We need a remotely driven bomb disposal robot with an arm. The buyer is an integrator who fits out response vans for one police force, about 50 robots a year. It has to suit their van and 24 V kit, and their own technicians must be able to change batteries and open it up. It must lift 29 kg off the ground close in, and about half that at full reach, which should be at least 400 mm past its own front end. It should also take things off a 1.1 m shelf. It has to hold a flat-sided box 120 mm wide, or a pipe, in the rain as well.

It also carries two disruptors, bought finished and certified. They weigh 5 kg together, are 750 and 650 mm long, and are held on a 34 mm diameter. Their 12 V control unit is 224 mm wide across its mounting lugs. We only carry and aim them, 40 degrees to either side with the robot standing still, and sometimes while it's still gripping something. Their circuit stays separate from all of ours.

Packed, with the disruptors off, it goes in a bay 1,100 long, 700 wide and 750 high. Keep it under 110 kg all in, because people will have to lift it. It needs to climb 35 degree stairs, keep up 6 km/h on the flat and run two hours on a charge, in rain and mud. The operator sees only what the robot shows him. If the link drops it must stop and hold whatever it's holding, and a dead robot must still roll when it's dragged out. We have a general machine and fabrication shop, with the usual outside suppliers for castings, mouldings, extrusions, forgings, gears, rubber, electronics and coatings.

**Design reasoning**

Three loads set the sizes: 29 kg (285 N) in the gripper close in, 14.5 kg (142 N) at full reach, and the robot's own weight on a 35 degree stair. I budget 84 kg with batteries and 89 kg with both disruptors.

**Getting up the stairs**

Six wheels alone are simple, but 236 mm tyres at a 290 mm pitch leave 54 mm gaps for a stair edge to drop into. So I run a rubber track round the three tyres of each side. A toothed track would need its own sprockets. Mine is driven by friction: its inner radius is 2 mm smaller than the tyres', and inflating them tensions it to about 600 N. Bent steel guides keep it on, and acetal skids stop an edge from pushing it up between the wheels.

On the stair each side pulls 89 × 9.81 × sin 35° / 2 = 250 N. At the track's 119.5 mm ply radius that is 30 N m. A 500 W brushless gearmotor gives 1.55 N m × 14 × 19/13 × 0.85 = 27 N m continuously and 36 N m for ten minutes, which covers a staircase. At 3,200 rpm the track runs at 7 km/h. One chain drives the rear axle and two more link the axles. At 36 N m on a 29 mm sprocket radius, the chain pulls 1.2 kN. The motors stay fixed, and an idler on a slotted post takes up each chain's wear.

The hull is 5052 sheet, cut by laser, bent and welded: a 4 mm tub between 6 mm sides. At 50 a year a casting would need a pattern and still have to be machined. Holes that must line up are made after welding. The axles run in turned, bolted-on cartridges, so no bearing seat depends on a weld.

**29 kg at arm's length**

One arm could carry both gripper and disruptors, but it couldn't aim while holding something. I use two arms, each over a 40 mm slotted rail. The 224 mm control unit fits between the rails, which puts the arms 264 mm apart.

For reach, an elbow would put a heavy joint halfway out. With the load 700 mm beyond it, it would need 200 N m. A telescope needs only a screw. The outer boom is 50 mm square tube with a 4 mm wall, the inner one is 35 mm round, and the stroke is 350 mm. The wrist stands 600 to 950 mm from the shoulder, and the pads' middle 380 mm further on.

Close in, the load asks 285 N × 0.98 m = 279 N m of the shoulder. I allow 70 N m for the arm itself, so about 350. The worm set that I want at the wrist gives 116 N m, far too little here. Two self-locking actuators of 2.5 kN push on an 86 mm lever instead: 430 N m with the boom level. Raising the boom from its pad to 80 degrees takes 119 mm of their 130 mm stroke. The lever plates pass the moment to the boom through 8 mm dowels 57 mm apart, about 3.8 kN on each, or 118 MPa on the boom's wall.

Close in, the inner tube sees 285 N × 490 mm = 140 N m at the mouth, which is 63 MPa. The outer tube's bore matters more than strength. Extruded square tube isn't accurate inside, and machining it over 440 mm is poor work. So the piston runs on acetal pads, with shims chosen to the measured bore. A Tr16x4 screw moves it and holds it without power.

The wrist must swing 180 degrees, which rules out a pushrod and crank. A 26:1 worm behind a planetary gearmotor gives 8 × 26 × 0.56 = 116 N m. The load alone takes 285 × 0.38 = 108. With a lead angle of 6 degrees I don't trust the worm to lock, so the gearmotor has a no-back lock on its shaft.

The claw rolls endlessly, with a slip ring for the grip motor. One worm between two wheels closes both jaws equally. At 50 N m a jaw and 132 mm to the pad's pivot, each pad presses with 379 N. Wet rubber at a friction of 0.4 then holds 2 × 0.4 × 379 = 303 N. The motor reaches that only at its peak, and its lock keeps the squeeze afterwards. The tips rock through 30 degrees, so the pads stay parallel on anything up to 130 mm wide.

**Aiming without letting go**

The second arm repeats the first up to the wrist. It is stronger than it needs to be: about 9 kg of head and tubes, centred within 200 mm of the tilt axis, is under 18 N m, against 44 there. But it shares its pieces, and so its spares. A third worm set pans the platform 45 degrees each way. The disruptors lie in split clamps with hand knobs. Their screened leads run from the certified unit and share no plug or conductor with the robot. A 12 V feed and a command line from our board would tie the unit to our circuits, so it has neither, and a cap closes its control port.

Most blocks and housings are milled from 6061 and flat plates are laser cut, with fitted holes finished in jigs or on the mill. Pins and shafts are turned. Jaw plates and stop collars are 7075. Only the tracks and jaw pads need moulds. Motors, actuators, worm sets, chains and cameras are bought.

**Seeing, stopping and cables**

Six cameras cover the drive, the claw, both tubes and the view from a mast. The mast camera pans endlessly and slides down 119 mm for the van, until two screw heads meet its clamp. A stop command or lost link opens a contact in the radio, which cuts the current to the coils of the contactor and the spring-applied brakes, whatever the processor does. Screws and no-back locks hold the arms. A knob at the rear releases both brakes by cable, with no power.

Each arm has one unbroken loom, through a cable chain on top of the boom. Its leads lie loose there, because the fold is too tight for one thick cable. Outside plugs differ in coding or pin count where they can, and ties keep like plugs from each other's sockets.

**Building and opening it**

The hull is welded, drilled and coated first. Then come axle cartridges, motors and chains, then batteries and boards, and then the deck. The arms are shimmed on the bench and pinned between their cheeks. Wheels and tracks follow. To change the batteries, the control unit lifts off four thumb screws, the hatch slides out after twelve screws, two plugs are drawn and a strap is opened. For anything deeper, the deck comes off with both arms on it.

**Against the brief**

- 29 kg close in: met at the shoulder, about 350 of 430 N m. With the claw level it isn't shown at the wrist: the claw's own weight takes most of the 8 N m left, so the drive must be recalculated with the stronger grip, and tested. The roll motor's 11 N m turns the load only if its centre lies within 39 mm of the claw's axis. Neither rated load tips the robot unless its own centre lies within 122 mm of the front axle (29 × 374 / 89), and I put it at over 200.
- Half load at full reach: met at the shoulder, where 142 N × 1.33 m = 189 N m leaves 241 for the arm itself. The pads reach 590 mm past the tracks with the claw level, and about 500 with the tips on the ground. Only 90 mm of the slide is still guided there, so its friction has to be worked out against the screw's 920 N, and tested along with its wear.
- Safe against tipping: missed. If the operator runs the full 29 kg right out, the shoulder needs about 450 N m, over its rating but under its 500 peak, and the robot is close to tipping forward. There are no encoders to prevent it, only current limits. So the claw arm's lever pin must become a load-measuring one, which stops every movement of that arm, the wrist's too, before the robot tips, except drawing the telescope in and taking back the move that set it off, so that too heavy a load can be put down again. Its limit has to be worked out from the centre weighed with the disruptor arm level and run right out, and it costs an amplifier and a lead.
- Shelf at 1.1 m: met. With the wrist at 1,150 mm, the pads of the level claw still reach about 100 mm past the tracks.
- 120 mm box: met, as the pads stay parallel up to 2 × (8 + 132 sin 30° − 8 cos 30°) = 134 mm. Pipe: met in shape, by a notch 28 mm wide across each pad. Wet grip: missed. It is 303 N against 285 by calculation, to be tested, and that is too little for something that mustn't be dropped: holding twice the weight takes 2 × 285 / (2 × 0.4), about 710 N a pad. The grip motor, its worm set and the jaws must be made that strong, and the wrist's drive must grow to carry their extra weight.
- Aiming 40 degrees: met, 45. Panned inward, the tubes cross the claw arm's path, so that arm must be kept below them while it grips. Only the operator's eye sees to that now, so both arms need position sensors that stop them before they touch.
- Bay: met. It is 610 wide over the tracks, 712 high with the mast down, and about 960 long with the claw folded up.
- 110 kg: 89 in the budget. My tally of the pieces is nearer 98. That leaves 12 for the stronger grip and wrist and the control unit's battery, whose weights aren't known yet. So it isn't shown: they must be added up before release, and the robot weighed.
- Stairs: to be tested. The climb alone takes 30 N m, or 33 at 98 kg, against 36 for ten minutes, which leaves little for the tracks' own losses. At the full 110 kg it would take 37, a miss, so the drive needs stronger motors or a lower gear if the weight grows that far. Grip and balance are open too. The tail brackets have a hole for an outrigger's pin.
- 6 km/h: met by gearing, 7.
- 24 V kit: the robot runs on 24 V and charges through a rear socket with a 3 A fuse. Whether the buyer's charger suits that has to be asked.
- Two hours: to be tested. Two 12 V, 20 Ah lead-acid blocks hold 480 Wh, so the average must stay below 240 W, and lower still because they give less at that rate. They are heavy, but they sit low.
- Rain and mud: gaskets, lip seals and a vent are in place, to be tested.
- Stop, hold and tow: provided in hardware, to be tested on every robot.
- Separate disruptor circuit: met in its wiring, as no wire runs between the robot and the control unit. But its leads lie bundled with the arm's motor leads, so what those and the radio induce in them must be settled with its maker and measured.
- A working control unit: missed. It must get a battery and a command link of its own, to be settled with its maker, and that is one more battery to charge.
- Changing batteries and opening up: met with hand tools, but the deck with both arms on it needs a hoist or several people.

The measuring pin, the arms' position sensors, the stronger grip with the wrist drive to carry it, and the control unit's own supply and link aren't in the model below yet. All four hold up its release.

design.py (build123d, millimetres) builds the pieces and their assembly, and ends with product, the parts list, where each made piece names the folder of its shop programs. Its other words: bodies: what moves as one, the first standing still; joins: how the copies of a body hold; joints: a tree, each at 0 in the pose drawn; stops: copies that meet at the end of a range; loops: pins that close a linkage; couples: gears, screws, belts and cables; rolls: how it runs on the floor; cables: drawn only; order: each copy with the way it comes from, and how far; show: about six seconds of the product at work; along: threaded on before the wire is fixed; slings: cloth or cord fast to two bodies; yearly: how many are made in a year; spec: the ratings, loads, sizes and flows of such a product; drives: what moves each axis; tools: tool points with their payload; harnesses: wires and cables with their ends, holds and runs, cut to length. Part 1 of 5:

FILE: design.py
"""Bomb disposal robot: six tyres in two tracks, a telescopic claw arm, a telescopic payload arm and a camera mast.

In the hull's frame the robot faces -x and its left side is -y; HEADING turns it to face +y.
Arm, wrist, claw, head and camera have frames of their own: X ahead, Y to the left, Z up.
"""
import math

from build123d import *

X, Y, Z = Vector(1, 0, 0), Vector(0, 1, 0), Vector(0, 0, 1)
BOTH = (-1, 1)
PITCH = {2.5: 0.45, 3: 0.5, 4: 0.7, 5: 0.8, 6: 1, 8: 1.25, 10: 1.5, 12: 1.75, 16: 1.5}
CLEAR = {2.5: 2.9, 3: 3.4, 4: 4.5, 5: 5.5, 6: 6.6, 8: 9, 12: 12.5}
TIGHT = 0.01  # interference of the bearing seats: k5 on shafts, M7 in housings
# Every screw goes in with threadlocker, which seals the hull's tapped holes; screws in its clearance holes have an O-ring under the head.
# Gears, worms, screws and slides are greased, and the joints of their housings are bedded in sealant.

CLAW_LIFT, CLAW_OUT, CLAW_PITCH, CLAW_ROLL, JAW_OPEN = 51.5, 230, 4.5, 6, 15
HEAD_LIFT, HEAD_OUT, HEAD_PITCH, HEAD_PAN = 17, 0, -3, 20
CAMERA_PAN = 20
WHEEL_TURN = (5, 35, 8)
HEADING = Rot(0, 0, -90)

# Running gear
AXLE_PITCH, AXLE_Z, AXLE_D = 290, 134, 20
AXLES = (-AXLE_PITCH, 0, AXLE_PITCH)
TYRE_R, TYRE_W, TREAD_BLOCKS, SIDEWALL_RIBS, RIM_R = 116, 70, 40, 60, 51
TRACK_Y, TRACK_W, BELT_T, CLEAT_H, CLEATS, GUIDES = 267, 76, 6, 12, 32, 16
GUIDE_T, GUIDE_W, GUIDE_H, RIVET_Y = 2, 22, 50, 25
PLY_R, PLY_W, PLY_T, RIVET_WASHER_T = TYRE_R + 3, 70, 1, 2
PLY_RIBS = 192  # the mould's core holds the ply taut on ribs 10 apart, which leave grooves across the inner face
TYRE_SQUEEZE = 2  # the tyres tension the track: they are inflated until it pulls 600 N, which takes up 6 mm either way of its length
GUIDE_LEG = [(-GUIDE_W / 2, -9), (-8, -12), (-8, -GUIDE_H, 7), (8, -GUIDE_H, 7), (8, -12), (GUIDE_W / 2, -9)]
GUIDE_SLOT = [(-4, 4 - GUIDE_H, 4), (4, 4 - GUIDE_H, 4), (4, -12, 4), (-4, -12, 4)]
HUB_Y, WEB_Y = 246, 276
WHEEL_BOLTS = [(34 * math.cos(k * math.pi / 2), 34 * math.sin(k * math.pi / 2)) for k in range(4)]
HOUSING_Y, HOUSING_L = 180, 65  # axle cartridges
HOUSING_BOLTS = [(26 * i, 26 * j) for i in BOTH for j in BOTH]
CHAIN_PITCH, AXLE_TEETH, MOTOR_TEETH, SPROCKET_L, TOOTH_W = 9.525, 19, 13, 20, 5.3  # ISO 06B chain
SPROCKET_Y = (HOUSING_Y - 2 * SPROCKET_L, HOUSING_Y - SPROCKET_L)
MOTOR_X, MOTOR_Y, MOTOR_PLATE_T = AXLE_PITCH - 142.3, 122, 10  # 46 links to the rear axle
MOTOR_SEAT = MOTOR_PLATE_T + 1  # the motor's sprocket has its hub inward, so that its bolt clears the outer chain
IDLER_TEETH, IDLER_FROM, IDLER_Z, IDLER_LIFT = 13, 70, 96, 20  # chain tensioners: their lift takes up 1 % of wear
IDLER_HUB, IDLER_POST_T, IDLER_FEET = (-11, 5), 10, (-10.5, 10.5)
IDLERS = [(x + IDLER_FROM, SPROCKET_Y[row] + SPROCKET_L / 2) for x, row in ((MOTOR_X, 0), (AXLES[1], 1), (AXLES[0], 0))]
MOTOR_BOLTS = [(24 * i, 24 * j) for i in BOTH for j in BOTH]
BRAKE_RELEASE = (46, 20, -108)  # where a Bowden cable leaves a drive motor
MOTOR_FEET, BRIDGE_Z, BRIDGE_T = (-36, 0, 36), AXLE_Z + 53, 3
BRIDGE_SCREWS, BRIDGE_BARS, TIE_PITCH = [(10 * k, s * (MOTOR_Y + MOTOR_PLATE_T / 2)) for s in BOTH for k in BOTH], (0, 96), 12
SKID_X, SKID_Z = (-AXLE_PITCH / 2, AXLE_PITCH / 2), 86
SKID_BOLTS = [(x, z) for x in (-11, 11) for z in (12, 38, 64)]
SKID_SCREWS = (52, 65)
LIMITER_D, LIMITER_L = 7, 20  # sleeves that take the screws' load in the acetal skids

# Hull
HULL_L, HULL_W, FLOOR_Z, RIM_Z, NOSE = 700, 380, 65, 201, 50
TUB_T, TUB_BEND, SIDE_T, RIM_T, RIM_W, DECK_T = 4, 5, 6, 6, 22, 4
GASKET_T, GASKET_GAP = 1.5, 1  # closed-cell EPDM foam, squeezed down to a shim ring at each screw
END_X, SIDE_Y, INSIDE_Z = HULL_L / 2, HULL_W / 2, FLOOR_Z + TUB_T
DECK_Z = RIM_Z + RIM_T + GASKET_GAP + DECK_T
DECK_SCREWS = [(x, s * 179) for x in (-320, -178, -36, 106, 248) for s in BOTH] + [(s * 339, y) for s in BOTH for y in (-48, 48)]
EYE_Y, EYE_Z = 140, 148
RAIL, RAIL_X, ARM_Y = 40, (-332, 292), 132
RAIL_Z = DECK_Z + RAIL
RAIL_SCREWS, PAD_X, PAD_FLOOR = (-305, -120, 70, 255), -296, 5
BOX_X, BOX_L, BOX_H, BOX_LUG = -215, 112, 44, 80
BOX_PORTS, BOX_PORT_Z = {"control": ("M12 B4", 8), "line": ("M12 D4", -76)}, 24
HATCH_X, HATCH_Y, HATCH_LAP, HATCH_T, SEAL_T = (-301, 110), 110, 14, 3, 1  # over batteries, fuses and control board
HATCH_SCREWS = [(x, s * (HATCH_Y - 7)) for x in (-280, -150, -40, 70) for s in BOTH] + [(x, 42 * s) for x in (HATCH_X[0] + 7, HATCH_X[1] - 7) for s in BOTH]
LINE_TIES, AERIAL_TIE = [(x, -76) for x in (125, 230, 338)], (312, -46)
DECK_TIES = [(x, s * y) for x in (170, 275) for y in (62, 184) for s in BOTH] + LINE_TIES + [AERIAL_TIE]
# Rear wall: kind, y, z. Each job has an M12 coding and pin count of its own (IEC 61076-2), and like plugs don't reach each other's sockets
SOCKETS = {"left outer lift": ("M12 T4", -166, 182), "head arm": ("M17", -105, 180), "left inner lift": ("M12 T4", -64, 182),
           "mast": ("M12 A12", 0, 182), "rear camera": ("M12 A4", 32, 182), "right inner lift": ("M12 T4", 64, 182), "claw arm": ("M17", 105, 180),
           "right outer lift": ("M12 T4", 166, 182), "video aerial": ("BNC", -48, 142), "data aerial": ("BNC", -106, 140), "charger": ("M12 L4", 30, 142)}
SWITCH_Y, SWITCH_Z, TOW_Y, TOW_BACK, VENT_Y, FRONT_CAMERA_Z = 85, 142, -9, -28, -77, 160
REAR_FITTINGS = [(y, z) for _, y, z in SOCKETS.values()] + [(TOW_Y, SWITCH_Z), (VENT_Y, SWITCH_Z)]
PANEL_D, PANEL_FLAT, PANEL_PLAY = 16, 7, 0.15  # M16x1.5 with a flat, which sets a fitting upright in its D-shaped hole

# Inside the hull
BATTERY, BATTERY_X, BATTERY_Y, FOAM_GIVE = (181, 167, 77), (-191, -4), -10, 1.4
POLE_COVER, BATTERY_SOCKET = 11, (-62, 93, 62)
PILLARS, STRAP_X, STRAP_T = [(-4, -120), (-28, 93), (30, 93)], -211, 1.5
STRAP_SCREWS = [(STRAP_X, y) for y in (-106, 92)]
FRAME_T, TRAY_Z, TRAY_T, STANDOFF, FOAM_T = 6, 152, 3, 10, 8
CONTROL_AT, CONTROL_SIZE = (-5, -27), (180, 150)
CONTROL_SCREWS = [(x, y) for x in (-85, 0, 85) for y in (-70, 70)] + [(-85, 0), (85, 0)]
WALL_Y, WALL_TOP, WALL_FOOT, WALL_SCREW_Y = 131, 202, 170, 162  # two brackets stand beside the front battery, and leave the hatch free
RADIO_WALL, FUSE_WALL = (-195, -88), (-190, -60)
RADIO_UPRIGHT = [(RADIO_WALL[1], WALL_TOP, 4), (-300, WALL_TOP, 4), (-300, 184, 4), (RADIO_WALL[0], 184, 6)]
FUSE_UPRIGHT = [(x, WALL_TOP, 4) for x in FUSE_WALL[::-1]]
RADIO_AT, RADIO_SCREWS, RADIO_PORTS = (-152, 139), [(36 * i, 56 * j) for i in BOTH for j in BOTH], {"video": -26, "data": -10}
DRIVE_AT, DRIVE_SIZE, SPREADER_T = (248, 0), (88, 230), 10
DRIVE_SCREWS = [(x, s * y) for s in BOTH for x, y in ((-20, 19), (-20, 53), (-20, 83), (39, 28), (39, 110))]
SPREADER_SCREWS = [(0, y) for y in (-70, 70)]
TRAY_TIES = [(-25, -116), (60, -116), (4, 68), (2, 80), (2, 93)]
RADIO_TIES, FUSE_TIES = [(x, 195) for x in (-290, -207, -97)], [(-70, 178), (-70, 164), (-160, 195)]
FLOOR_TIE = (-50, 118)
FUSE_AT, CONTACTOR_AT, RESISTOR_X, EAR, EAR_T = (-142, 162), (50, 121), 180, 36, 4

# Shoulders
PIVOT_X, PIVOT_Z, PIVOT_D, BUSH_D, BUSH_FLANGE = 316, 322, 30, 35, 1.5
SHIM, END_PLAY = 0.5, 0.1  # shims of 0.1 to 1, chosen at assembly, take up the tolerance of tube and plates
STOWED = -1.7  # the lift at which a wrist, drawn in, lies on its pad
BOOM, BOOM_WALL, BOOM_X, LEVER_T = 50, 4, (44, 484), 8
CHEEK_W, CHEEK_T = 48, 10
FOOT_Y = BOOM / 2 + LEVER_T + BUSH_FLANGE + SHIM + END_PLAY
FOOT_X, FOOT_H, SPOT_FACE = (RAIL_X[1] - PIVOT_X, 30), 40, 1
CHEEK_SCREWS = [(x, z) for x in (-14, 10) for z in (10, 31)]
CHEEK_DOWELS, LEVER_DOWELS = [(-2, 7), (-2, 33.5)], [(56, 0), (113, 0)]  # 8 mm dowels carry the shoulder's moment
FOOT_UNDER, FOOT_THROUGH = [(-4, 11 * s) for s in BOTH], [(23, 26 * s) for s in BOTH]
RAIL_BOLTS = [(15 * s, 15) for s in BOTH]  # in the rail's upper corners: they take the shoulder's moment
STUB_SCREWS = [(8 * math.cos(k * math.tau / 3), 8 * math.sin(k * math.tau / 3)) for k in range(3)]
ANCHOR_X, ANCHOR_H, ANCHOR_SCREWS = 12, 22, (-21, 21)
ANCHOR_DOWELS = [(10.5 * i, 15 * j) for i in BOTH for j in BOTH]  # they take the actuators' thrust along the rail
ANCHOR_Z = RAIL_Z + ANCHOR_H / 2
LEVER_EYE, ACTUATOR_Y, LUG_W, PIN_D = (72, 60), 55, 16, 12
LUG_Y = ACTUATOR_Y - LUG_W / 2 - 0.3
CLIP_Y = ACTUATOR_Y + LUG_W / 2 + 0.3
LEVER_SCREWS = [(x, 18.5 * s) for x in (52, 85, 118) for s in BOTH]
TAIL_T, TAIL_PAD, TAIL_SCREWS = 15, (54, 152), [(62, 86), (78, 86)]
AERIAL_AT, AERIAL_SEAT = (94, -38, 67), 17
BRACKET_T, BRACKET_BEND, BRACKET_X, BRACKET_H = 3, 4, 52, 29

# Telescopes
STROKE, INNER_D, INNER_WALL, INNER_X, PISTON_L, WRIST_X, MOUTH_T = 350, 35, 3, (50, 556), 36, 600, 6
CASE_X, GEAR_DROP, BOOM_TEETH = (20, 44), 42, 42
BOOM_GEAR = (1, BOOM_TEETH, 6)  # module, teeth, width
CASE_SCREWS = [(38, z) for z in (18, -19, -42)]
COVER_SCREWS = [(20.5 * s, z) for s in BOTH for z in (20.5, -62.5)]
FLANGE_SCREWS = [(12 * i, 19.5 * j) for i in BOTH for j in BOTH]
RETAINER_T, RETAINER_SCREWS = 2, [(15.5 * i, 10 * j) for i in BOTH for j in BOTH]
MOUTH_SCREWS, MOUTH_SHIM_X = [(474, 15 * s) for s in BOTH], 466
# The tube's bore stays as extruded. Shims of 0.1 to 0.9, chosen to its measured size, lie under the piston's four pads and round the mouth bearing
SLIDE_L, SLIDE_W, SLIDE_T, SLIDE_PLAY, PISTON_HALF, PISTON_CORNER = 30, 24, 1.5, 0.04, 20.4, 24
SLIDE_SEAT, MOUTH_HALF = BOOM / 2 - BOOM_WALL - SLIDE_PLAY - SLIDE_T - SHIM, BOOM / 2 - BOOM_WALL - SHIM
CARRIER_X, CARRIER_W, CARRIER_H, CARRIER_LINKS, CARRIER_END, CARRIER_TIE = 345, 26, 15, 29, -196, 31
CARRIER_FOOT = 2.5
BOOM_TIES, UNDER_TIE = [(72, 18.5), (108, 18.5)], (205, 0)  # on top, toward the robot's middle, and underneath
LOOM_CLIPS, CLIP_REACH, CLIP_WALL, CLIP_FOOT = (262, 346), 11, 1.5, 4.5  # they keep the loom off the anchor when the boom lies down
LOOM_CLAMP_X, LOOM_CLAMP_Z, LOOM_CLAMP_SCREWS, LOOM_D = (392, 428), -31, [(410, 11 * s) for s in BOTH], {"claw": 5, "head": 8}

# Wrists
WORM_M, WORM_D, WORM_L, WORM_TEETH, WHEEL_W, WHEEL_FACE = 2.5, 23, 40, 26, 24, 18
WORM_PLAY, MOTOR_SHAFT, WORM_MOTOR_L = 0.08, 9, 104  # backlash of the matched worm sets; the gearmotors' shafts have 3 mm keys
WORM_AXIS = (WORM_D + WORM_M * WORM_TEETH) / 2
WORM_CASE, WORM_SEAT, WRIST_T, WRIST_TOP, LID_T = 41, 30, 6, 63, 4
WHEEL_ROOM, WRIST_BELLY = 37, 40
WRIST_Y = BOOM / 2 + WRIST_T
YOKE_Y, YOKE_T = WRIST_Y + BUSH_FLANGE + SHIM + END_PLAY, 6
WRIST_SCREWS = [(35, 23), (-35, 23), (-33, -27)]
TUBE_BOLTS, WRIST_POST = (-84, -55), (-154, 44)
BLOCK_SCREWS, CASE_TOP_SCREWS = [(-92, 18.5), (-55, 18.5), (-66, -17)], [(28 * s, 58) for s in BOTH]
LID_SCREWS = [(x, 28 * s) for x in (-140, -55) for s in BOTH]
SHAFT_SCREWS = [(7 * i, 7 * j) for i in BOTH for j in BOTH]
SHAFT_DOWELS = [(11 * s, 0) for s in BOTH]
PITCH_RANGE = {"claw": (-122, 58), "head": (-85, 5)}  # against the boom
STOP_R, STOP_ANGLES, COLLAR_T = 28, (-60, 180), (BOOM - WHEEL_W) / 2 - 0.1  # two screw heads inside each wrist plate
WRIST_SIDE_TIE = (-99, -14)

# Claw
ROLL_X, ROLL_Z, ROLL_TEETH = (82, 144, 180), (-53, 30), (50, 20)
SPINDLE_D, GRIP_FACE, NOSE_L, NOSE_Y, SNAP_AT = 40, 4, 18, 24, -36.6
ROLL_DROP = sum(ROLL_TEETH) / 2
ROLL_GEAR, ROLL_PINION = (1, ROLL_TEETH[0], 8), (1, ROLL_TEETH[1], 9)
ROLL_SCREWS = [(26.5 * s, z) for s in BOTH for z in (23.5, -46.5)]
YOKE_SCREWS = [(93, z) for z in (12, -11, -34)]
CLAW_SOCKET, CLAW_CAMERA, CLAW_CAMERA_SCREWS = (119, 4), (122, -19), [(11 * s, 6) for s in BOTH]
GRIP_M, GRIP_D, GRIP_L, GRIP_TEETH = 2, 20, 28, 20
GRIP_SCREWS, THRUST_X = [(11 * i, 7 * j) for i in BOTH for j in BOTH], (20, 32)
JAW_X, JAW_Y, JAW_GAP, JAW_T, PALM_Z, PALM_T = 222, (GRIP_D + GRIP_M * GRIP_TEETH) / 2, 16, 4, 12.5, 4
PALM_SCREWS, THRUST_DOWELS = [(192.7, 18.5 * s) for s in BOTH], [(JAW_X + sum(THRUST_X) / 2, 8.5 * s) for s in BOTH]
DOWEL_TURN = 90 / GRIP_TEETH  # a quarter of a tooth, so that one wheel turned over meets the worm's other side
JAW_DOWELS, JAW_POSTS = [(0, 10.5 * s) for s in BOTH], [(25, 49), (110, 6)]
TIP_X, TIP_BACK, PAD_T, JAW_RANGE = (106, 210), -17, 6, 36
TIP_PIVOT, TIP_ROCK, TIP_PLAY, TIP_SPIGOT = (132, -8), 30, 0.7, 6  # the tips rock, so that their pads lie flat on a load up to 130 wide

# Payload head
PAN_X, PAN_Z, PAN_FLOOR, PAN_TOP, PAN_LID_T = -10, 109, 92.5, 128, 6
PLATFORM_Z, PLATFORM_T, PLATFORM_Y = PAN_TOP + PAN_LID_T + BUSH_FLANGE + 0.1, 8, 98
PAN_RANGE, PAN_STOP_R = 45, 58
HEAD_SCREWS = [(x, 84) for x in (-44, -32, 12, 24)]
PAN_LID_SCREWS = [(31 * s, -31) for s in BOTH] + [(12 * s, 63.4) for s in BOTH]
TUBE_Y, TUBE_Z, CLAMP_D, CLAMP_SCREW = 60, 32.5, 34, 25
SIGHT_Y, SIGHT_SCREWS = 27, (30, 50)
LASER_POSTS, LASER_Z, JUNCTION_SCREWS, PLATFORM_TIE = (-60, 48), 54, [(-101, 40), (-101, 78)], (54, 20)
YOKE_TIE, LEAD_TIES = (16, 56), [(52, -16), (-67, 4)]

# Mast and its camera
MAST_X, POST_H, LOWER_MAST, UPPER_MAST = 308, 160, (32, 312, 500, 1.5), (27, 430, 670, 2)  # diameter, from, to, wall
POST_SCREWS = [(14.5 * i, 14.5 * j) for i in BOTH for j in BOTH]
POST_CABLE_Z, FORK_CABLE_Y, CAMERA_TIE = 24, 40.5, (-12, 25)
SLIT, MAST_ARM, AERIAL_ARM_Z, CAMERA_ARM_Z = 2, 56, 454, 388
FORK_Z, FORK_H, FORK_X, FORK_Y, FORK_LID_T, FORK_ARM_T = 674, 52, 18, 46, 4, 12
TILT_Z, CAMERA_M, CAMERA_TEETH = 118, 0.8, (36, 24)
PAN_MOTOR_Y = -CAMERA_M * sum(CAMERA_TEETH) / 2
POST_GEAR, CAMERA_PINION = (CAMERA_M, CAMERA_TEETH[0], 6), (CAMERA_M, CAMERA_TEETH[1], 7)  # the pan motor runs round 1 above the post gear
FORK_SCREWS = [(11 * i, 40 * j) for i in BOTH for j in BOTH]
FORK_COVER_SCREWS = [(11 * s, z) for z in (-17, 18 - TILT_Z) for s in BOTH]
CAMERA_X, CAMERA_Y, CAMERA_Z = 48, 33, (-17, 32)
HOOD_T, HOOD_X, HOOD_H, HOOD_Z, HOOD_SCREW = 1.5, (28, 60), 19, CAMERA_Z[1] + 5.5, (33, 24)
HOOD_SIDE = [(HOOD_X[0], -HOOD_H, 2), (52, -HOOD_H, 2), (HOOD_X[1], -9, 2)]
CAMERA_LID_SCREWS = [(43.5 * i, 28.5 * j) for i in BOTH for j in BOTH]
TILT_STOPS = [(15 * s, 18.77) for s in BOTH]  # two screw heads, which meet the fork's arm


# ---------------------------------------------------------------- features

def at(point=(0, 0, 0), z=Z, x=None):
    """A place with its Z along z."""
    z = Vector(z)
    return Plane(point, x_dir=x or (Y if abs(z.X) > 0.9 else X), z_dir=z).location


def outline(corners):
    """A face through corners (u, v) or (u, v, radius)."""
    points, ends = [Vector(c[0], c[1]) for c in corners], []
    with BuildSketch(mode=Mode.PRIVATE) as sketch:
        with BuildLine():
            for k, (corner, p) in enumerate(zip(corners, points)):
                if len(corner) == 2:
                    ends.append((p, p))
                    continue
                a, b = (points[k - 1] - p).normalized(), (points[(k + 1) % len(points)] - p).normalized()
                half, radius = math.acos(a.dot(b)) / 2, corner[2]
                ends.append((p + a * (radius / math.tan(half)), p + b * (radius / math.tan(half))))
                ThreePointArc(ends[-1][0], p + (a + b).normalized() * (radius / math.sin(half) - radius), ends[-1][1])
            for (_, a), (b, _) in zip(ends, ends[1:] + ends[:1]):
                if (a - b).length > 1e-6:
                    Line(a, b)
        make_face()
    return sketch.sketch.face()


def oblong(u0, u1, v0, v1, radius=0):
    return [(u, v, radius) if radius else (u, v) for u, v in ((u0, v0), (u1, v0), (u1, v1), (u0, v1))]


def slab(shape, axis, start, end, mode=Mode.ADD):
    """Extrudes an outline along an axis: (y, z) along X, (x, z) along Y, (x, y) along Z."""
    plane = Plane.YZ if axis == X else Plane.XZ if axis == Y else Plane.XY
    face = Pos(axis * start) * (plane * (outline(shape) if isinstance(shape, list) else shape))
    extrude(face, amount=abs(end - start), dir=axis * math.copysign(1, end - start), mode=mode)


def turned(profile, places=(Location(),), mode=Mode.ADD):
    """Revolves a profile of (diameter, z) or (diameter, z, corner radius) about Z."""
    solid = Solid.revolve(Plane.XZ * outline([(p[0] / 2, *p[1:]) for p in profile]), 360, Axis.Z)
    add([place * solid for place in places], mode=mode)


def sleeve(bore, d, start, end, edge=0.0):
    """The profile of a rod or tube, its outer edges chamfered."""
    if not edge:
        return [(bore, start), (d, start), (d, end), (bore, end)]
    return [(bore, start), (d - 2 * edge, start), (d, start + edge), (d, end - edge), (d - 2 * edge, end), (bore, end)]


def on(axis, level, spots):
    """Spots of an outline as points on the face at that level."""
    return [(level, u, v) if axis == X else (u, level, v) if axis == Y else (u, v, level) for u, v in spots]


HOLES = []  # the hole table for the shop: kind, mouth, way out, diameter, depth, chamfer


def drilled(points, out, d, depth, lead=0.0, kind="drilled"):
    """Holes into the face that looks along out, with a lead-in chamfer."""
    HOLES.extend((kind, Vector(p), out, d, depth, lead) for p in points)
    mouth = [(d, -lead), (d + 2 * lead, 0)] if lead else [(d, 0)]
    turned([(0, -depth), (d, -depth), *mouth, (0, 0)], [at(p, out) for p in points], Mode.SUBTRACT)


def fitted(points, out, d, depth, lead=0.0):
    """H7 holes, reamed or bored."""
    drilled(points, out, d, depth, lead, "fitted")


def dowel_holes(points, out, d=4, depth=7):
    """Blind reamed holes, with the drill's point under them."""
    fitted(points, out, d, depth)
    turned([(0, -depth - 0.3 * (d - 0.2)), (d - 0.2, -depth), (0, -depth)], [at(p, out) for p in points], Mode.SUBTRACT)


def threaded(points, out, d, depth):
    """Threads right through a wall."""
    drilled(points, out, d, depth, kind="threaded")


def tapped(points, out, d, depth):
    """Blind threads, with the core hole two pitches deeper."""
    HOLES.extend(("tapped", Vector(p), out, d, depth, 0) for p in points)
    core, floor = d - PITCH[d], -depth - 2 * PITCH[d]
    turned([(0, floor), (core, floor), (core, -depth), (d, -depth), (d, 0), (0, 0)], [at(p, out) for p in points], Mode.SUBTRACT)


def sunk(points, out, thread, depth):
    """Clearance holes for ISO 10642 screws."""
    drilled(points, out, CLEAR[thread], depth, (2.24 * thread - CLEAR[thread]) / 2)


KEYS = {6: (2, 1.0), 8: (2, 1.0), 9: (3, 1.4), 15: (5, 2.3), 20: (6, 2.8), 30: (8, 3.3)}  # DIN 6885: width, depth in the hub


def keyway(bore, start, end):
    width, depth = KEYS[bore]
    slab(oblong(0, bore / 2 + depth, -width / 2, width / 2), Z, start, end, Mode.SUBTRACT)


def fitted_key(shaft, start, end):
    """The key that a bought shaft comes with."""
    width, depth = KEYS[shaft]
    slab(oblong(0, shaft / 2 + depth - 0.2, -width / 2, width / 2), Z, start, end)


def key_seat(shaft, middle, length, depth):
    half = KEYS[shaft][0] / 2
    slab(oblong(-half, half, middle - length / 2, middle + length / 2, half), X, shaft / 2 - depth, shaft, Mode.SUBTRACT)


def polar(radius, angle):
    return Vector(radius * math.cos(angle), radius * math.sin(angle))


def backlash(module):
    return round(0.08 * module, 2)


def toothed(module, teeth):
    """The section of a 20 degree involute gear, a tooth on +X."""
    pitch = module * teeth / 2
    base, tip, root = pitch * math.cos(math.radians(20)), pitch + module, pitch - 1.25 * module
    involute = lambda r: math.tan(math.acos(base / r)) - math.acos(base / r)
    half = lambda r: (math.pi * module / 2 - backlash(module)) / (2 * pitch) + involute(pitch) - involute(r)
    low, edges = max(base, root), []
    for k in range(teeth):
        a, b = k * math.tau / teeth, (k + 1) * math.tau / teeth
        for s in BOTH:
            edges.append(Edge.make_three_point_arc(*(polar(r, a + s * half(r)) for r in (low, pitch, tip))))
            if low > root:
                edges.append(Edge.make_line(polar(root, a + s * half(low)), polar(low, a + s * half(low))))
        edges.append(Edge.make_line(polar(tip, a - half(tip)), polar(tip, a + half(tip))))
        edges.append(Edge.make_line(polar(root, a + half(low)), polar(root, b - half(low))))
    return Face(Wire.combine(edges)[0])


def hobbed_gap(module, teeth, worm_d, level):
    """The gap that a right-handed single-start worm rolls out of its wheel, in the plane so far from the wheel's middle."""
    pitch, tip = module * teeth / 2, math.sqrt((worm_d / 2 + 1.25 * module) ** 2 - level ** 2)
    root, rim = pitch + worm_d / 2 - tip, pitch + 1.6 * module

    def flank(radius, s):
        angles = []
        for x in (root + (radius - root) * k / 40 for k in range(40)):
            y, far = pitch + worm_d / 2 - x, math.sqrt(radius ** 2 - x ** 2)
            rack = groove_half(module, math.hypot(y, level) - worm_d / 2) + WORM_PLAY / 2 + s * module / 2 * math.atan2(level, y)
            angles.append(rack / pitch + abs(math.atan2(far, x) - far / pitch))
        return polar(radius, s * max(angles)) + Z * level

    left, right = ([flank(root + (rim - root) * k / 20, s) for k in (0.5, 2, 4, 7, 11, 15, 20)] for s in BOTH)
    return Wire([Edge.make_spline(left), Edge.make_line(left[-1], right[-1]), Edge.make_spline(right[::-1]), Edge.make_line(right[0], left[0])])


def worm_teeth(module, teeth, worm_d, width):
    """A throated rim about z = 0, a tooth on +X."""
    turned(sleeve(0, module * (teeth + 2.8), -width / 2, width / 2))
    add(Solid.make_torus((module * teeth + worm_d) / 2, worm_d / 2 - module), mode=Mode.SUBTRACT)
    gap = Solid.make_loft([hobbed_gap(module, teeth, worm_d, (width + 0.4) * k / 8) for k in range(-4, 5)])
    add([Rot(0, 0, (k + 0.5) * 360 / teeth) * gap for k in range(teeth)], mode=Mode.SUBTRACT)


def groove_half(module, depth):
    """Half the width of a worm's groove, so deep under its pitch line."""
    return math.pi * module / 4 - depth * math.tan(math.radians(20))


def worm_groove(module, worm_d, length):
    lead, root, top = math.pi * module, 1.25 * module, -1.2 * module
    section = Plane.XZ * outline([(worm_d / 2 - deep, s * groove_half(module, deep)) for deep, s in ((root, -1), (top, -1), (top, 1), (root, 1))])
    one_turn = Solid.sweep(section, Wire([Edge.make_helix(lead, lead, worm_d / 2)]), is_frenet=True)
    turns = math.ceil(length / 2 / lead + 0.25)
    for k in range(-turns, turns):
        add(Pos(0, 0, (k + 0.25) * lead) * Rot(0, 0, 90) * one_turn, mode=Mode.SUBTRACT, clean=False)


def seam(u0, u1, v0, v1, radius, axis, level):
    """The groove round a housing where its lid or cap meets it."""
    outer, inner = (outline(oblong(u0 + inset, u1 - inset, v0 + inset, v1 - inset, radius - inset)).outer_wire() for inset in (-1, 0.6))
    slab(Face(outer, [inner]), axis, level - 0.4, level + 0.4, Mode.SUBTRACT)


def ring_grooves(d, levels, place=Location()):
    for level in levels:
        turned(sleeve(d - 1, d + 1, level - 0.4, level + 0.4), [place], Mode.SUBTRACT)


def lid_screws(points, out, d):
    """The heads of the screws that close a bought housing, each in its well."""
    drilled(points, out, d + 1.5, 2)
    turned(sleeve(0, d, -2, -0.3, 0.3), [at(p, out) for p in points])
    extrude([at(p, out) * outline(hexagon(0.45 * d)) for p in points], amount=1.6, dir=-out, mode=Mode.SUBTRACT)


def hexagon(across):
    return [tuple(polar(across / math.sqrt(3), k * math.pi / 3))[:2] for k in range(6)]


def shifted(spots, by):
    return [(u + by[0], v + by[1], *radius) for u, v, *radius in spots]


# ---------------------------------------------------------------- hull

def hull_line(inset, radius):
    """The hull's side view from the front rim to the rear rim."""
    x, z, knee = END_X - inset, FLOOR_Z + inset, inset * math.tan(math.pi / 8)
    half = [(END_X - NOSE - knee, z, radius), (x, FLOOR_Z + NOSE + knee, radius), (x, RIM_Z)]
    return [(-p[0], *p[1:]) for p in half[::-1]] + half


def ears(place):
    return shifted([(EAR * s, 0) for s in BOTH], place)


def wall_screws(ends, s):
    return [(x, s * WALL_SCREW_Y) for x in (ends[0] + 12, ends[1] - 12)]


def idler_feet(x, y, s):
    return [(x + along, s * (y + IDLER_HUB[0] - IDLER_POST_T / 2), FLOOR_Z) for along in IDLER_FEET]


def d_shape(more):
    with BuildSketch(mode=Mode.PRIVATE) as section:
        Circle(PANEL_D / 2 + more)
        with Locations((0, PANEL_FLAT + more)):
            Rectangle(PANEL_D, PANEL_D, align=(Align.CENTER, Align.MIN), mode=Mode.SUBTRACT)
    return section.sketch.face()


def make_hull_tub():
    with BuildPart() as tub:
        slab(hull_line(0, TUB_BEND + TUB_T) + hull_line(TUB_T, TUB_BEND)[::-1], Y, SIDE_T - SIDE_Y, SIDE_Y - SIDE_T)
        for s in BOTH:
            drilled(on(X, s * END_X, [(EYE_Y * k, EYE_Z) for k in BOTH]), X * s, CLEAR[8], TUB_T)
            sunk(on(Z, FLOOR_Z, [(MOTOR_X + x, s * (MOTOR_Y + MOTOR_PLATE_T / 2)) for x in MOTOR_FEET]), -Z, 5, TUB_T)
        slab(Pos(0, FRONT_CAMERA_Z) * d_shape(PANEL_PLAY), X, -END_X, TUB_T - END_X, Mode.SUBTRACT)
        for spot in REAR_FITTINGS:
            slab(Pos(*spot) * d_shape(PANEL_PLAY), X, END_X - TUB_T, END_X, Mode.SUBTRACT)
        drilled([(END_X, SWITCH_Y, SWITCH_Z)], X, 22.5, TUB_T)
        drilled([(END_X, SWITCH_Y + 20 * s, SWITCH_Z) for s in BOTH], X, CLEAR[4], TUB_T)
        sunk(on(Z, FLOOR_Z, PILLARS), -Z, 5, TUB_T)
        sunk(on(Z, FLOOR_Z, shifted(SPREADER_SCREWS, DRIVE_AT)), -Z, 4, TUB_T)
        threaded(on(Z, FLOOR_Z, ears(CONTACTOR_AT) + [FLOOR_TIE] + [(RESISTOR_X, EAR * s) for s in BOTH]), -Z, 4, TUB_T)
        threaded(on(Z, FLOOR_Z, wall_screws(RADIO_WALL, -1) + wall_screws(FUSE_WALL, 1) + STRAP_SCREWS), -Z, 4, TUB_T)
        sunk([foot for s in BOTH for x, y in IDLERS for foot in idler_feet(x, y, s)], -Z, 5, TUB_T)
    return tub.part


def make_hull_side():
    with BuildPart() as side:
        slab(hull_line(0, TUB_BEND + TUB_T), Y, -SIDE_T, 0)
        for x in AXLES:
            drilled([(x, 0, AXLE_Z)], Y, 56.3, SIDE_T)
            threaded(on(Y, 0, shifted(HOUSING_BOLTS, (x, AXLE_Z))), Y, 6, SIDE_T)
        for x in SKID_X:
            threaded(on(Y, 0, shifted(SKID_BOLTS, (x, SKID_Z))), Y, 5, SIDE_T)
    return side.part


def at_shoulders(spots):
    return [p for s in BOTH for p in shifted(spots, (PIVOT_X, s * ARM_Y))]


def rim_frame(thickness):
    slab(oblong(-END_X, END_X, -SIDE_Y, SIDE_Y, 2), Z, 0, thickness)
    slab(oblong(RIM_W - END_X, END_X - RIM_W, RIM_W - SIDE_Y, SIDE_Y - RIM_W, 8), Z, 0, thickness, Mode.SUBTRACT)


def make_hull_rim():
    with BuildPart() as rim:
        rim_frame(RIM_T)
        threaded(on(Z, RIM_T, DECK_SCREWS), Z, 5, RIM_T)
        threaded(on(Z, RIM_T, at_shoulders(FOOT_THROUGH)), Z, 6, RIM_T)
    return rim.part


def make_deck_gasket():
    with BuildPart() as gasket:
        rim_frame(GASKET_T)
        drilled(on(Z, GASKET_T, DECK_SCREWS + at_shoulders(FOOT_THROUGH)), Z, 12.5, GASKET_T)
    return gasket.part


def hatch_outline(inset):
    return oblong(HATCH_X[0] + inset, HATCH_X[1] - inset, inset - HATCH_Y, HATCH_Y - inset, 5)


def make_hatch():
    with BuildPart() as hatch:
        slab(hatch_outline(0), Z, 0, HATCH_T)
        sunk(on(Z, HATCH_T, HATCH_SCREWS), Z, 4, HATCH_T)
    return hatch.part


def make_hatch_gasket():
    with BuildPart() as gasket:
        slab(hatch_outline(0), Z, 0, SEAL_T)
        slab(hatch_outline(HATCH_LAP), Z, 0, SEAL_T, Mode.SUBTRACT)
        drilled(on(Z, SEAL_T, HATCH_SCREWS), Z, CLEAR[4], SEAL_T)
    return gasket.part


def make_deck():
    with BuildPart() as deck:
        slab(oblong(-END_X, END_X, -SIDE_Y, SIDE_Y, 2), Z, -DECK_T, 0)
        slab(hatch_outline(HATCH_LAP), Z, -DECK_T, 0, Mode.SUBTRACT)
        drilled(on(Z, 0, DECK_SCREWS + shifted(POST_SCREWS, (MAST_X, 0))), Z, CLEAR[5], DECK_T)
        drilled(on(Z, 0, at_shoulders(FOOT_UNDER + FOOT_THROUGH) + [(x, s * ARM_Y) for x in RAIL_SCREWS for s in BOTH]), Z, CLEAR[6], DECK_T)
        threaded(on(Z, 0, DECK_TIES + HATCH_SCREWS), Z, 4, DECK_T)
    return deck.part


def rail_section():
    """The outline of 40 x 40 profile, slot 8; its core bore of 6.8 is drawn only where it is tapped"""
    half = RAIL / 2
    slot = [(4.1, half), (4.1, 15.7), (10, 15.7), (10, 13), (4.4, 7.4)]
    side = [(half - 1, half - 1), (half - 3.5, half), *slot, *((-u, v) for u, v in slot[::-1]), (3.5 - half, half)]
    return [(u * c - v * s, u * s + v * c) for c, s in ((1, 0), (0, 1), (-1, 0), (0, -1)) for u, v in side]


def make_rail():
    with BuildPart() as rail:
        slab(rail_section(), X, *RAIL_X)
        tapped([(RAIL_X[1], 0, 0)], X, 8, 15)
        tapped(on(X, RAIL_X[1], RAIL_BOLTS), X, 6, 14)
        dowel_holes(on(Z, RAIL / 2, shifted(ANCHOR_DOWELS, (ANCHOR_X, 0))), Z)
    return rail.part


def make_battery_frame():  # one long pocket: a pad presses the blocks to its ends, and the rear one slides forward to come out
    front, rear, half = BATTERY_X[0] - BATTERY[0] / 2, BATTERY_X[1] + BATTERY[0] / 2, BATTERY[1] / 2
    with BuildPart() as frame:
        slab([(front - 9, -113, 5), *shifted([(-12, 7, 4), (-12, -10, 5), (12, -10, 5), (12, 7, 4)], PILLARS[0]), (rear + 9, -113, 5), (rear + 9, 99, 5), (front - 9, 99, 5)], Z, 0, FRAME_T)
        slab(oblong(front, rear, BATTERY_Y - half - FRAME_T + FOAM_GIVE, BATTERY_Y + half, 1), Z, 0, FRAME_T, Mode.SUBTRACT)
        drilled(on(Z, FRAME_T, PILLARS), Z, CLEAR[5], FRAME_T)
        drilled(on(Z, FRAME_T, STRAP_SCREWS), Z, CLEAR[4], FRAME_T)
    return frame.part


def post(length):
    """A round spacer with an M5 thread in each end."""
    turned(sleeve(0, 12, 0, length, 0.5))
    tapped([(0, 0, 0)], -Z, 5, 12)
    tapped([(0, 0, length)], Z, 5, 12)


def make_tray_pillar():
    with BuildPart() as pillar:
        post(TRAY_Z - INSIDE_Z - FRAME_T)
    return pillar.part


def make_battery_strip():  # lines the pocket's left side
    with BuildPart() as strip:
        slab(oblong(-175, 175, -FRAME_T, 0), Z, 0, FRAME_T)
    return strip.part


def make_battery_pad():
    with BuildPart() as pad:
        slab(oblong(-32, 32, -75, 75, 8), Z, 0, FOAM_T)
    return pad.part


def make_tray():
    with BuildPart() as tray:
        slab([(-97, -105, 4), (-45, -105, 8), (-45, -130, 8), (92, -130, 8), (92, 62, 8), (42, 62, 8), (42, 101, 8), (-38, 101, 8), (-38, 62, 8), (-97, 62, 8)], Z, 0, TRAY_T)
        drilled(on(Z, TRAY_T, PILLARS), Z, CLEAR[5], TRAY_T)
        drilled(on(Z, TRAY_T, shifted(CONTROL_SCREWS, CONTROL_AT)), Z, 4.2, TRAY_T)
        threaded(on(Z, TRAY_T, TRAY_TIES), Z, 4, TRAY_T)
    return tray.part


def side_wall(ends, upright, s):
    """A bracket that stands on the floor, its foot bent outward."""
    face, back, foot = s * WALL_Y, s * (WALL_Y + BRACKET_T), s * WALL_FOOT
    slab([(face, WALL_TOP), (face, INSIDE_Z, BRACKET_BEND + BRACKET_T), (foot, INSIDE_Z), (foot, INSIDE_Z + BRACKET_T), (back, INSIDE_Z + BRACKET_T, BRACKET_BEND), (back, WALL_TOP)], X, -END_X, 0)
    slab([(ends[0], FLOOR_Z), (ends[1], FLOOR_Z), *upright], Y, 0, s * SIDE_Y, Mode.INTERSECT)
    drilled(on(Z, INSIDE_Z, wall_screws(ends, s)), -Z, CLEAR[4], BRACKET_T)


def make_radio_bracket():  # its arm leads the front camera's loom past the battery
    with BuildPart() as bracket:
        side_wall(RADIO_WALL, RADIO_UPRIGHT, -1)
        threaded(on(Y, -WALL_Y, shifted(RADIO_SCREWS, RADIO_AT)), Y, 3, BRACKET_T)
        threaded(on(Y, -WALL_Y, RADIO_TIES), Y, 4, BRACKET_T)
    return bracket.part


def make_fuse_bracket():
    with BuildPart() as bracket:
        side_wall(FUSE_WALL, FUSE_UPRIGHT, 1)
        threaded(on(Y, WALL_Y, FUSE_TIES + ears(FUSE_AT)), -Y, 4, BRACKET_T)
    return bracket.part


def bare_board(size, screws):
    slab(oblong(-size[0] / 2, size[0] / 2, -size[1] / 2, size[1] / 2), Z, 0, 1.6)
    drilled(on(Z, 1.6, screws), Z, 3.2, 1.6)


def make_control_board():
    with BuildPart() as board:
        bare_board(CONTROL_SIZE, CONTROL_SCREWS)
    return board.part


def make_drive_board():
    with BuildPart() as board:
        bare_board(DRIVE_SIZE, DRIVE_SCREWS)
    return board.part


def spreader_plate(thickness):
    """Lies under the drive board's bridges, and leaves the pins of its terminals and plugs free."""
    x, y = DRIVE_SIZE[0] / 2, DRIVE_SIZE[1] / 2
    slab(oblong(-25, x + 2, -y - 2, y + 2, 4), Z, 0, thickness)
    half = [(x + 10, 22), (32, 22, 4), (32, 35, 4), (x - 4, 35, 3), (x - 4, 102, 4), (12, 102, 4)]
    slab(half + [(p[0], -p[1], *p[2:]) for p in half[::-1]], Z, 0, thickness, Mode.SUBTRACT)


def make_heat_spreader():
    with BuildPart() as spreader:
        spreader_plate(SPREADER_T)
        threaded(on(Z, SPREADER_T, DRIVE_SCREWS), Z, 3, SPREADER_T)
        threaded(on(Z, SPREADER_T, SPREADER_SCREWS), Z, 4, SPREADER_T)
    return spreader.part


def make_thermal_pad():
    with BuildPart() as pad:
        spreader_plate(1)
        drilled(on(Z, 1, DRIVE_SCREWS), Z, CLEAR[3], 1)
    return pad.part


# ---------------------------------------------------------------- running gear

def make_axle_housing():
    seat = 47 - TIGHT  # for two 6204 bearings and a 28x47x7 seal
    with BuildPart() as housing:  # its flange is bedded on the hull in sealant
        turned([(48, 0), (54, 0), (56, 1), (56, 10), (88, 10), (88, 17), (86, 18), (58, 18), (58, HOUSING_L - 1), (56, HOUSING_L), (48, HOUSING_L),
                (seat, HOUSING_L - 0.5), (seat, 42), (41, 42), (41, 14), (seat, 14), (seat, 0.5)])
        drilled(on(Z, 18, HOUSING_BOLTS), Z, CLEAR[6], 8)
    return housing.part


AXLE_PROFILE = [(0, -39.8), (18, -39.8), (AXLE_D + TIGHT, -38.8), (AXLE_D + TIGHT, 56),
                (25, 56), (28, 59.5), (28, 65.5), (27, 66),  # a cone of 23 degrees opens the seal's lip as the axle goes in
                (AXLE_D, 66), (AXLE_D, 100.5), (18, 101.5), (0, 101.5)]
AXLE_KEYS = [(-20, 36), (84, 28)]


def make_axle():
    with BuildPart() as axle:
        turned(AXLE_PROFILE)
        tapped([(0, 0, AXLE_PROFILE[0][1])], -Z, 8, 16)
        tapped([(0, 0, AXLE_PROFILE[-1][1])], Z, 8, 16)
        for middle, length in AXLE_KEYS:
            key_seat(AXLE_D, middle, length, 3.5)
    return axle.part


def make_spacer(bore, d, length):
    with BuildPart() as spacer:
        turned([(bore + 0.6, 0), *sleeve(bore, d, 0, length, 0.3)[1:-1], (bore + 0.6, length), (bore, length - 0.3), (bore, 0.3)])
    return spacer.part


def make_bearing_spacer():
    return make_spacer(20.2, 26, 28)


def make_axle_spacer():
    with BuildPart() as spacer:
        turned([(20.2, 0), (32, 0), (32, SPROCKET_L - 2), (28, SPROCKET_L), (20.2, SPROCKET_L)])
        keyway(AXLE_D, 0, SPROCKET_L)
    return spacer.part


def make_hub():
    face = WEB_Y - HUB_Y
    with BuildPart() as hub:
        turned([(21, 0), (34, 0), (36, 1), (36, face - 12), (82, face - 12), (84, face - 11), (84, face), (32, face), (32, face + 5), (30, face + 6),
                (21, face + 6), (AXLE_D, face + 5.5), (AXLE_D, 0.5)])
        keyway(AXLE_D, 0, face + 6)
        threaded(on(Z, face, WHEEL_BOLTS), Z, 8, 12)
    return hub.part


def make_motor_plate():
    with BuildPart() as plate:
        slab([(-46, INSIDE_Z - AXLE_Z), (46, INSIDE_Z - AXLE_Z), (40, BRIDGE_Z - AXLE_Z, 24), (-40, BRIDGE_Z - AXLE_Z, 24)], Y, 0, MOTOR_PLATE_T)
        drilled([(0, MOTOR_PLATE_T, 0)], Y, 30.2, MOTOR_PLATE_T)  # motor pilot
        drilled(on(Y, MOTOR_PLATE_T, MOTOR_BOLTS), Y, CLEAR[6], MOTOR_PLATE_T)
        tapped([(x, MOTOR_PLATE_T / 2, INSIDE_Z - AXLE_Z) for x in MOTOR_FEET], -Z, 5, 14)
        tapped([(x, MOTOR_PLATE_T / 2, BRIDGE_Z - AXLE_Z) for x, _ in BRIDGE_SCREWS[:2]], Z, 5, 11)
    return plate.part


def make_motor_bridge():  # braces the motor plates and carries the looms
    with BuildPart() as bridge:
        slab(oblong(-16, BRIDGE_BARS[1] + 8, -MOTOR_Y - 12, MOTOR_Y + 12, 4), Z, 0, BRIDGE_T)
        slab(oblong(12, BRIDGE_BARS[1] - 8, -MOTOR_Y + 4, MOTOR_Y - 4, 8), Z, 0, BRIDGE_T, Mode.SUBTRACT)
        drilled([(x, (k + 0.5) * TIE_PITCH, BRIDGE_T) for x in BRIDGE_BARS for k in range(-10, 10)], Z, 5, BRIDGE_T)  # for cable ties
        drilled(on(Z, BRIDGE_T, BRIDGE_SCREWS), Z, CLEAR[5], BRIDGE_T)
    return bridge.part


def make_idler_post():  # the idler is pushed up its slot and clamped: the M8 holds 3 kN against the chain's 410 N
    low = IDLER_Z - INSIDE_Z
    with BuildPart() as idler_post:
        slab([(-16, 0), (16, 0), (16, low + IDLER_LIFT + 15, 12), (-16, low + IDLER_LIFT + 15, 12)], Y, -IDLER_POST_T, 0)
        slab(oblong(-5, 5, low - 5, low + IDLER_LIFT + 5, 5), Y, -IDLER_POST_T, 0, Mode.SUBTRACT)
        tapped([(x, -IDLER_POST_T / 2, 0) for x in IDLER_FEET], -Z, 5, 14)
    return idler_post.part


def round_track(count, phase):
    """Places at even steps on the belt's inner face, Z outward and X along the belt."""
    radius, places = TYRE_R + BELT_T / 2, []
    half = 2 * AXLE_PITCH + math.pi * radius
    for k in range(count):
        lap, s = divmod((k + phase) * 2 * half / count + AXLE_PITCH, half)
        bend = math.degrees(max(s - 2 * AXLE_PITCH, 0) / radius)
        places.append(Rot(0, 180 * lap, 0) * Pos(min(s, 2 * AXLE_PITCH) - AXLE_PITCH, 0, 0) * Rot(0, bend, 0) * Pos(0, 0, TYRE_R))
    return places


def track_band(radius, thickness, width, mode=Mode.ADD):
    outer, inner = (outline(oblong(-AXLE_PITCH - r, AXLE_PITCH + r, -r, r, r)) for r in (radius + thickness, radius))
    slab(Face(outer.outer_wire(), [inner.outer_wire()]), Y, -width / 2, width / 2, mode)


def rivet_holes():
    turned(sleeve(0, 6.2, 0, BELT_T + 1), [place * Pos(0, s * RIVET_Y, 0) for place in round_track(GUIDES, 0.5) for s in BOTH], Mode.SUBTRACT)


def track_ply():
    with BuildPart() as ply:
        track_band(PLY_R, PLY_T, PLY_W)
    return ply.part


def make_track_ply():  # carries the track's tension and the guides' rivets
    with BuildPart() as ply:
        add(track_ply())
        rivet_holes()
    return ply.part


def track_belt():
    cleat = Pos(0, -TRACK_W / 2, 0) * (Plane.XZ * outline([(-13, BELT_T - 2), (13, BELT_T - 2), (7, BELT_T + CLEAT_H, 3), (-7, BELT_T + CLEAT_H, 3)]))
    seat = Pos(0, -TRACK_W / 2, 0) * (Plane.XZ * outline(oblong(-GUIDE_W / 2 - 0.5, GUIDE_W / 2 + 0.5, -2, GUIDE_T)))
    rib = Pos(0, -TRACK_W / 2, 0) * (Plane.XZ * outline(oblong(-0.75, 0.75, -2, PLY_R - TYRE_R + PLY_T / 2)))
    with BuildPart() as track:
        track_band(TYRE_R, BELT_T, TRACK_W)
        extrude([place * cleat for place in round_track(CLEATS, 0.5)], amount=TRACK_W, dir=Y)
        extrude([place * seat for place in round_track(GUIDES, 0.5)], amount=TRACK_W, dir=Y, mode=Mode.SUBTRACT)
        extrude([place * rib for place in round_track(PLY_RIBS, 0.5)], amount=TRACK_W, dir=Y, mode=Mode.SUBTRACT)
        track_band(PLY_R, PLY_T, TRACK_W)
    return track.part


def make_track():
    with BuildPart() as track:
        add(track_belt())
        track_band(PLY_R, PLY_T, PLY_W, Mode.SUBTRACT)
        rivet_holes()
    return track.part


def make_track_guide():
    out, half = TRACK_W / 2, GUIDE_W / 2
    inner = out - GUIDE_T
    with BuildPart() as guide:
        slab([(-out, -GUIDE_H), (-inner, -GUIDE_H), (-inner, 0, GUIDE_T), (inner, 0, GUIDE_T), (inner, -GUIDE_H), (out, -GUIDE_H),
              (out, GUIDE_T, 2 * GUIDE_T), (-out, GUIDE_T, 2 * GUIDE_T)], X, -half, half)
        slab([(-half, 5), *GUIDE_LEG, (half, 5)], Y, -out, out, Mode.INTERSECT)
        slab(GUIDE_SLOT, Y, -out, out, Mode.SUBTRACT)
        drilled([(0, s * RIVET_Y, GUIDE_T) for s in BOTH], Z, 6.2, GUIDE_T)
    return guide.part


def make_skid_post():
    with BuildPart() as bracket:
        slab(oblong(-18, 18, 0, 74), Y, 0, 6)
        slab([(6, 0), (72, 0), (72, 20), (16, 74), (6, 74)], X, -5, 5)
        drilled(on(Y, 6, SKID_BOLTS), Y, CLEAR[5], 6)
        tapped([(0, y, 0) for y in SKID_SCREWS], -Z, 5, 12)
    return bracket.part

def make_skid():
    with BuildPart() as skid:
        slab([(-18, 0, 2), (-36, -51, 4), (36, -51, 4), (18, 0, 2)], Y, 45, 72)
        drilled([(0, y, -51) for y in SKID_SCREWS], -Z, LIMITER_D, 51)
        drilled([(0, y, -51) for y in SKID_SCREWS], -Z, 10.5, 51 - LIMITER_L)
    return skid.part


# ---------------------------------------------------------------- shoulders

def make_shoulder_foot():
    with BuildPart() as foot:
        slab(oblong(*FOOT_X, -FOOT_Y, FOOT_Y), Z, 0, FOOT_H)
        drilled(on(Z, FOOT_H, FOOT_THROUGH), Z, CLEAR[6], FOOT_H)
        drilled(on(Z, FOOT_H, FOOT_THROUGH), Z, 11, SPOT_FACE)
        tapped(on(Z, 0, FOOT_UNDER), -Z, 6, 14)
        drilled([(FOOT_X[1], 0, RAIL / 2)], X, CLEAR[8], FOOT_X[1] - FOOT_X[0])
        drilled(on(X, FOOT_X[1], shifted(RAIL_BOLTS, (0, RAIL / 2))), X, CLEAR[6], FOOT_X[1] - FOOT_X[0])
        tapped([(FOOT_X[1], 0, 33)], X, 5, 12)
        for s in BOTH:
            tapped(on(Y, s * FOOT_Y, CHEEK_SCREWS), Y * s, 8, 12)
            dowel_holes(on(Y, s * FOOT_Y, CHEEK_DOWELS), Y * s, 8, 10.5)
    return foot.part


def make_cheek():
    rise = PIVOT_Z - DECK_Z
    with BuildPart() as cheek:
        slab([(-CHEEK_W / 2, 0), (CHEEK_W / 2, 0), (CHEEK_W / 2, rise + CHEEK_W / 2, CHEEK_W / 2), (-CHEEK_W / 2, rise + CHEEK_W / 2, CHEEK_W / 2)], Y, 0, CHEEK_T)
        drilled(on(Y, CHEEK_T, CHEEK_SCREWS), Y, CLEAR[8], CHEEK_T)
        fitted(on(Y, CHEEK_T, CHEEK_DOWELS), Y, 8, CHEEK_T)
        drilled(on(Y, CHEEK_T, shifted(STUB_SCREWS, (0, rise))), Y, CLEAR[5], CHEEK_T)
        fitted([(0, CHEEK_T, rise)], Y, 7, CHEEK_T)  # locates the stub pin
    return cheek.part


def make_stub_pin():
    d = PIVOT_D - 0.06
    with BuildPart() as pin:
        turned([(0, -7), (5.96, -7), (6.96, -6.5), (6.96, 0), (d, 0), (d, 9), (d - 2, 10), (0, 10)])
        threaded(on(Z, 10, STUB_SCREWS), Z, 5, 10)
    return pin.part


def make_pivot_bush():
    d, bore = BUSH_D + 0.07, PIVOT_D + 0.04
    with BuildPart() as bush:
        turned([(PIVOT_D + 0.6, -6), (d - 1, -6), (d, -5.5), (d, 0), (42, 0), (42, BUSH_FLANGE), (PIVOT_D + 1, BUSH_FLANGE), (bore, 1), (bore, -5.7)])
    return bush.part


def make_lever():
    x, z = LEVER_EYE
    with BuildPart() as lever:
        slab([(-24, -14, 22), (22, -62, 6), (46, -62, 6), (60, -25, 10), (125, -25, 5), (125, 25, 8), (x + 8, z + 20, 14), (-24, 18, 24)], Y, 0, LEVER_T)
        fitted([(0, LEVER_T, 0)], Y, BUSH_D, LEVER_T)
        fitted([(x, LEVER_T, z)], Y, PIN_D, LEVER_T)
        fitted(on(Y, LEVER_T, LEVER_DOWELS), Y, 8, LEVER_T)
        drilled(on(Y, LEVER_T, LEVER_SCREWS), Y, CLEAR[4], LEVER_T)
        drilled(on(Y, LEVER_T, CASE_SCREWS), Y, CLEAR[5], LEVER_T)
    return lever.part


def make_anchor():
    arm = [(32, 17, 4), (12, 17, 7), (12, LUG_Y), (-12, LUG_Y), (-12, 17, 7), (-32, 17, 4)]
    with BuildPart() as anchor:
        slab(arm + [(-p[0], -p[1], *p[2:]) for p in arm], Z, 0, ANCHOR_H)
        drilled([(x, 0, ANCHOR_H) for x in ANCHOR_SCREWS], Z, CLEAR[8], ANCHOR_H)
        drilled([(x, 0, ANCHOR_H) for x in ANCHOR_SCREWS], Z, 14, 8.5)
        fitted([(0, LUG_Y, ANCHOR_H / 2)], Y, PIN_D, 2 * LUG_Y, 0.5)
        fitted(on(Z, ANCHOR_H, ANCHOR_DOWELS), Z, 4, ANCHOR_H)
        threaded([(0, 0, ANCHOR_H)], Z, 5, ANCHOR_H / 2)
    return anchor.part


def clipped_pin(d, groove, seat, width, collar=()):
    """A pin about z = 0 with a groove for a DIN 6799 clip at each end."""
    end = seat + width + 3
    centre = [(2.5, end), (0, end - 2.16)] if end > 3 * d else [(0, end)]
    half = [*collar, (d, seat), (groove, seat), (groove, seat + width), (d, seat + width), (d, end - 0.8), (d - 1.6, end), *centre]
    turned([(a, -z) for a, z in half[::-1]] + half)


def make_anchor_pin():
    with BuildPart() as pin:
        clipped_pin(PIN_D - 0.05, 9, CLIP_Y, 1.15)
    return pin.part


def make_lever_pin():
    with BuildPart() as pin:
        clipped_pin(PIN_D - 0.05, 9, CLIP_Y, 1.15, [(16, BOOM / 2), (PIN_D - 0.05, BOOM / 2)])
    return pin.part


def make_eye_spacer():
    return make_spacer(PIN_D + 0.1, 20, LUG_Y - BOOM / 2 - LEVER_T)
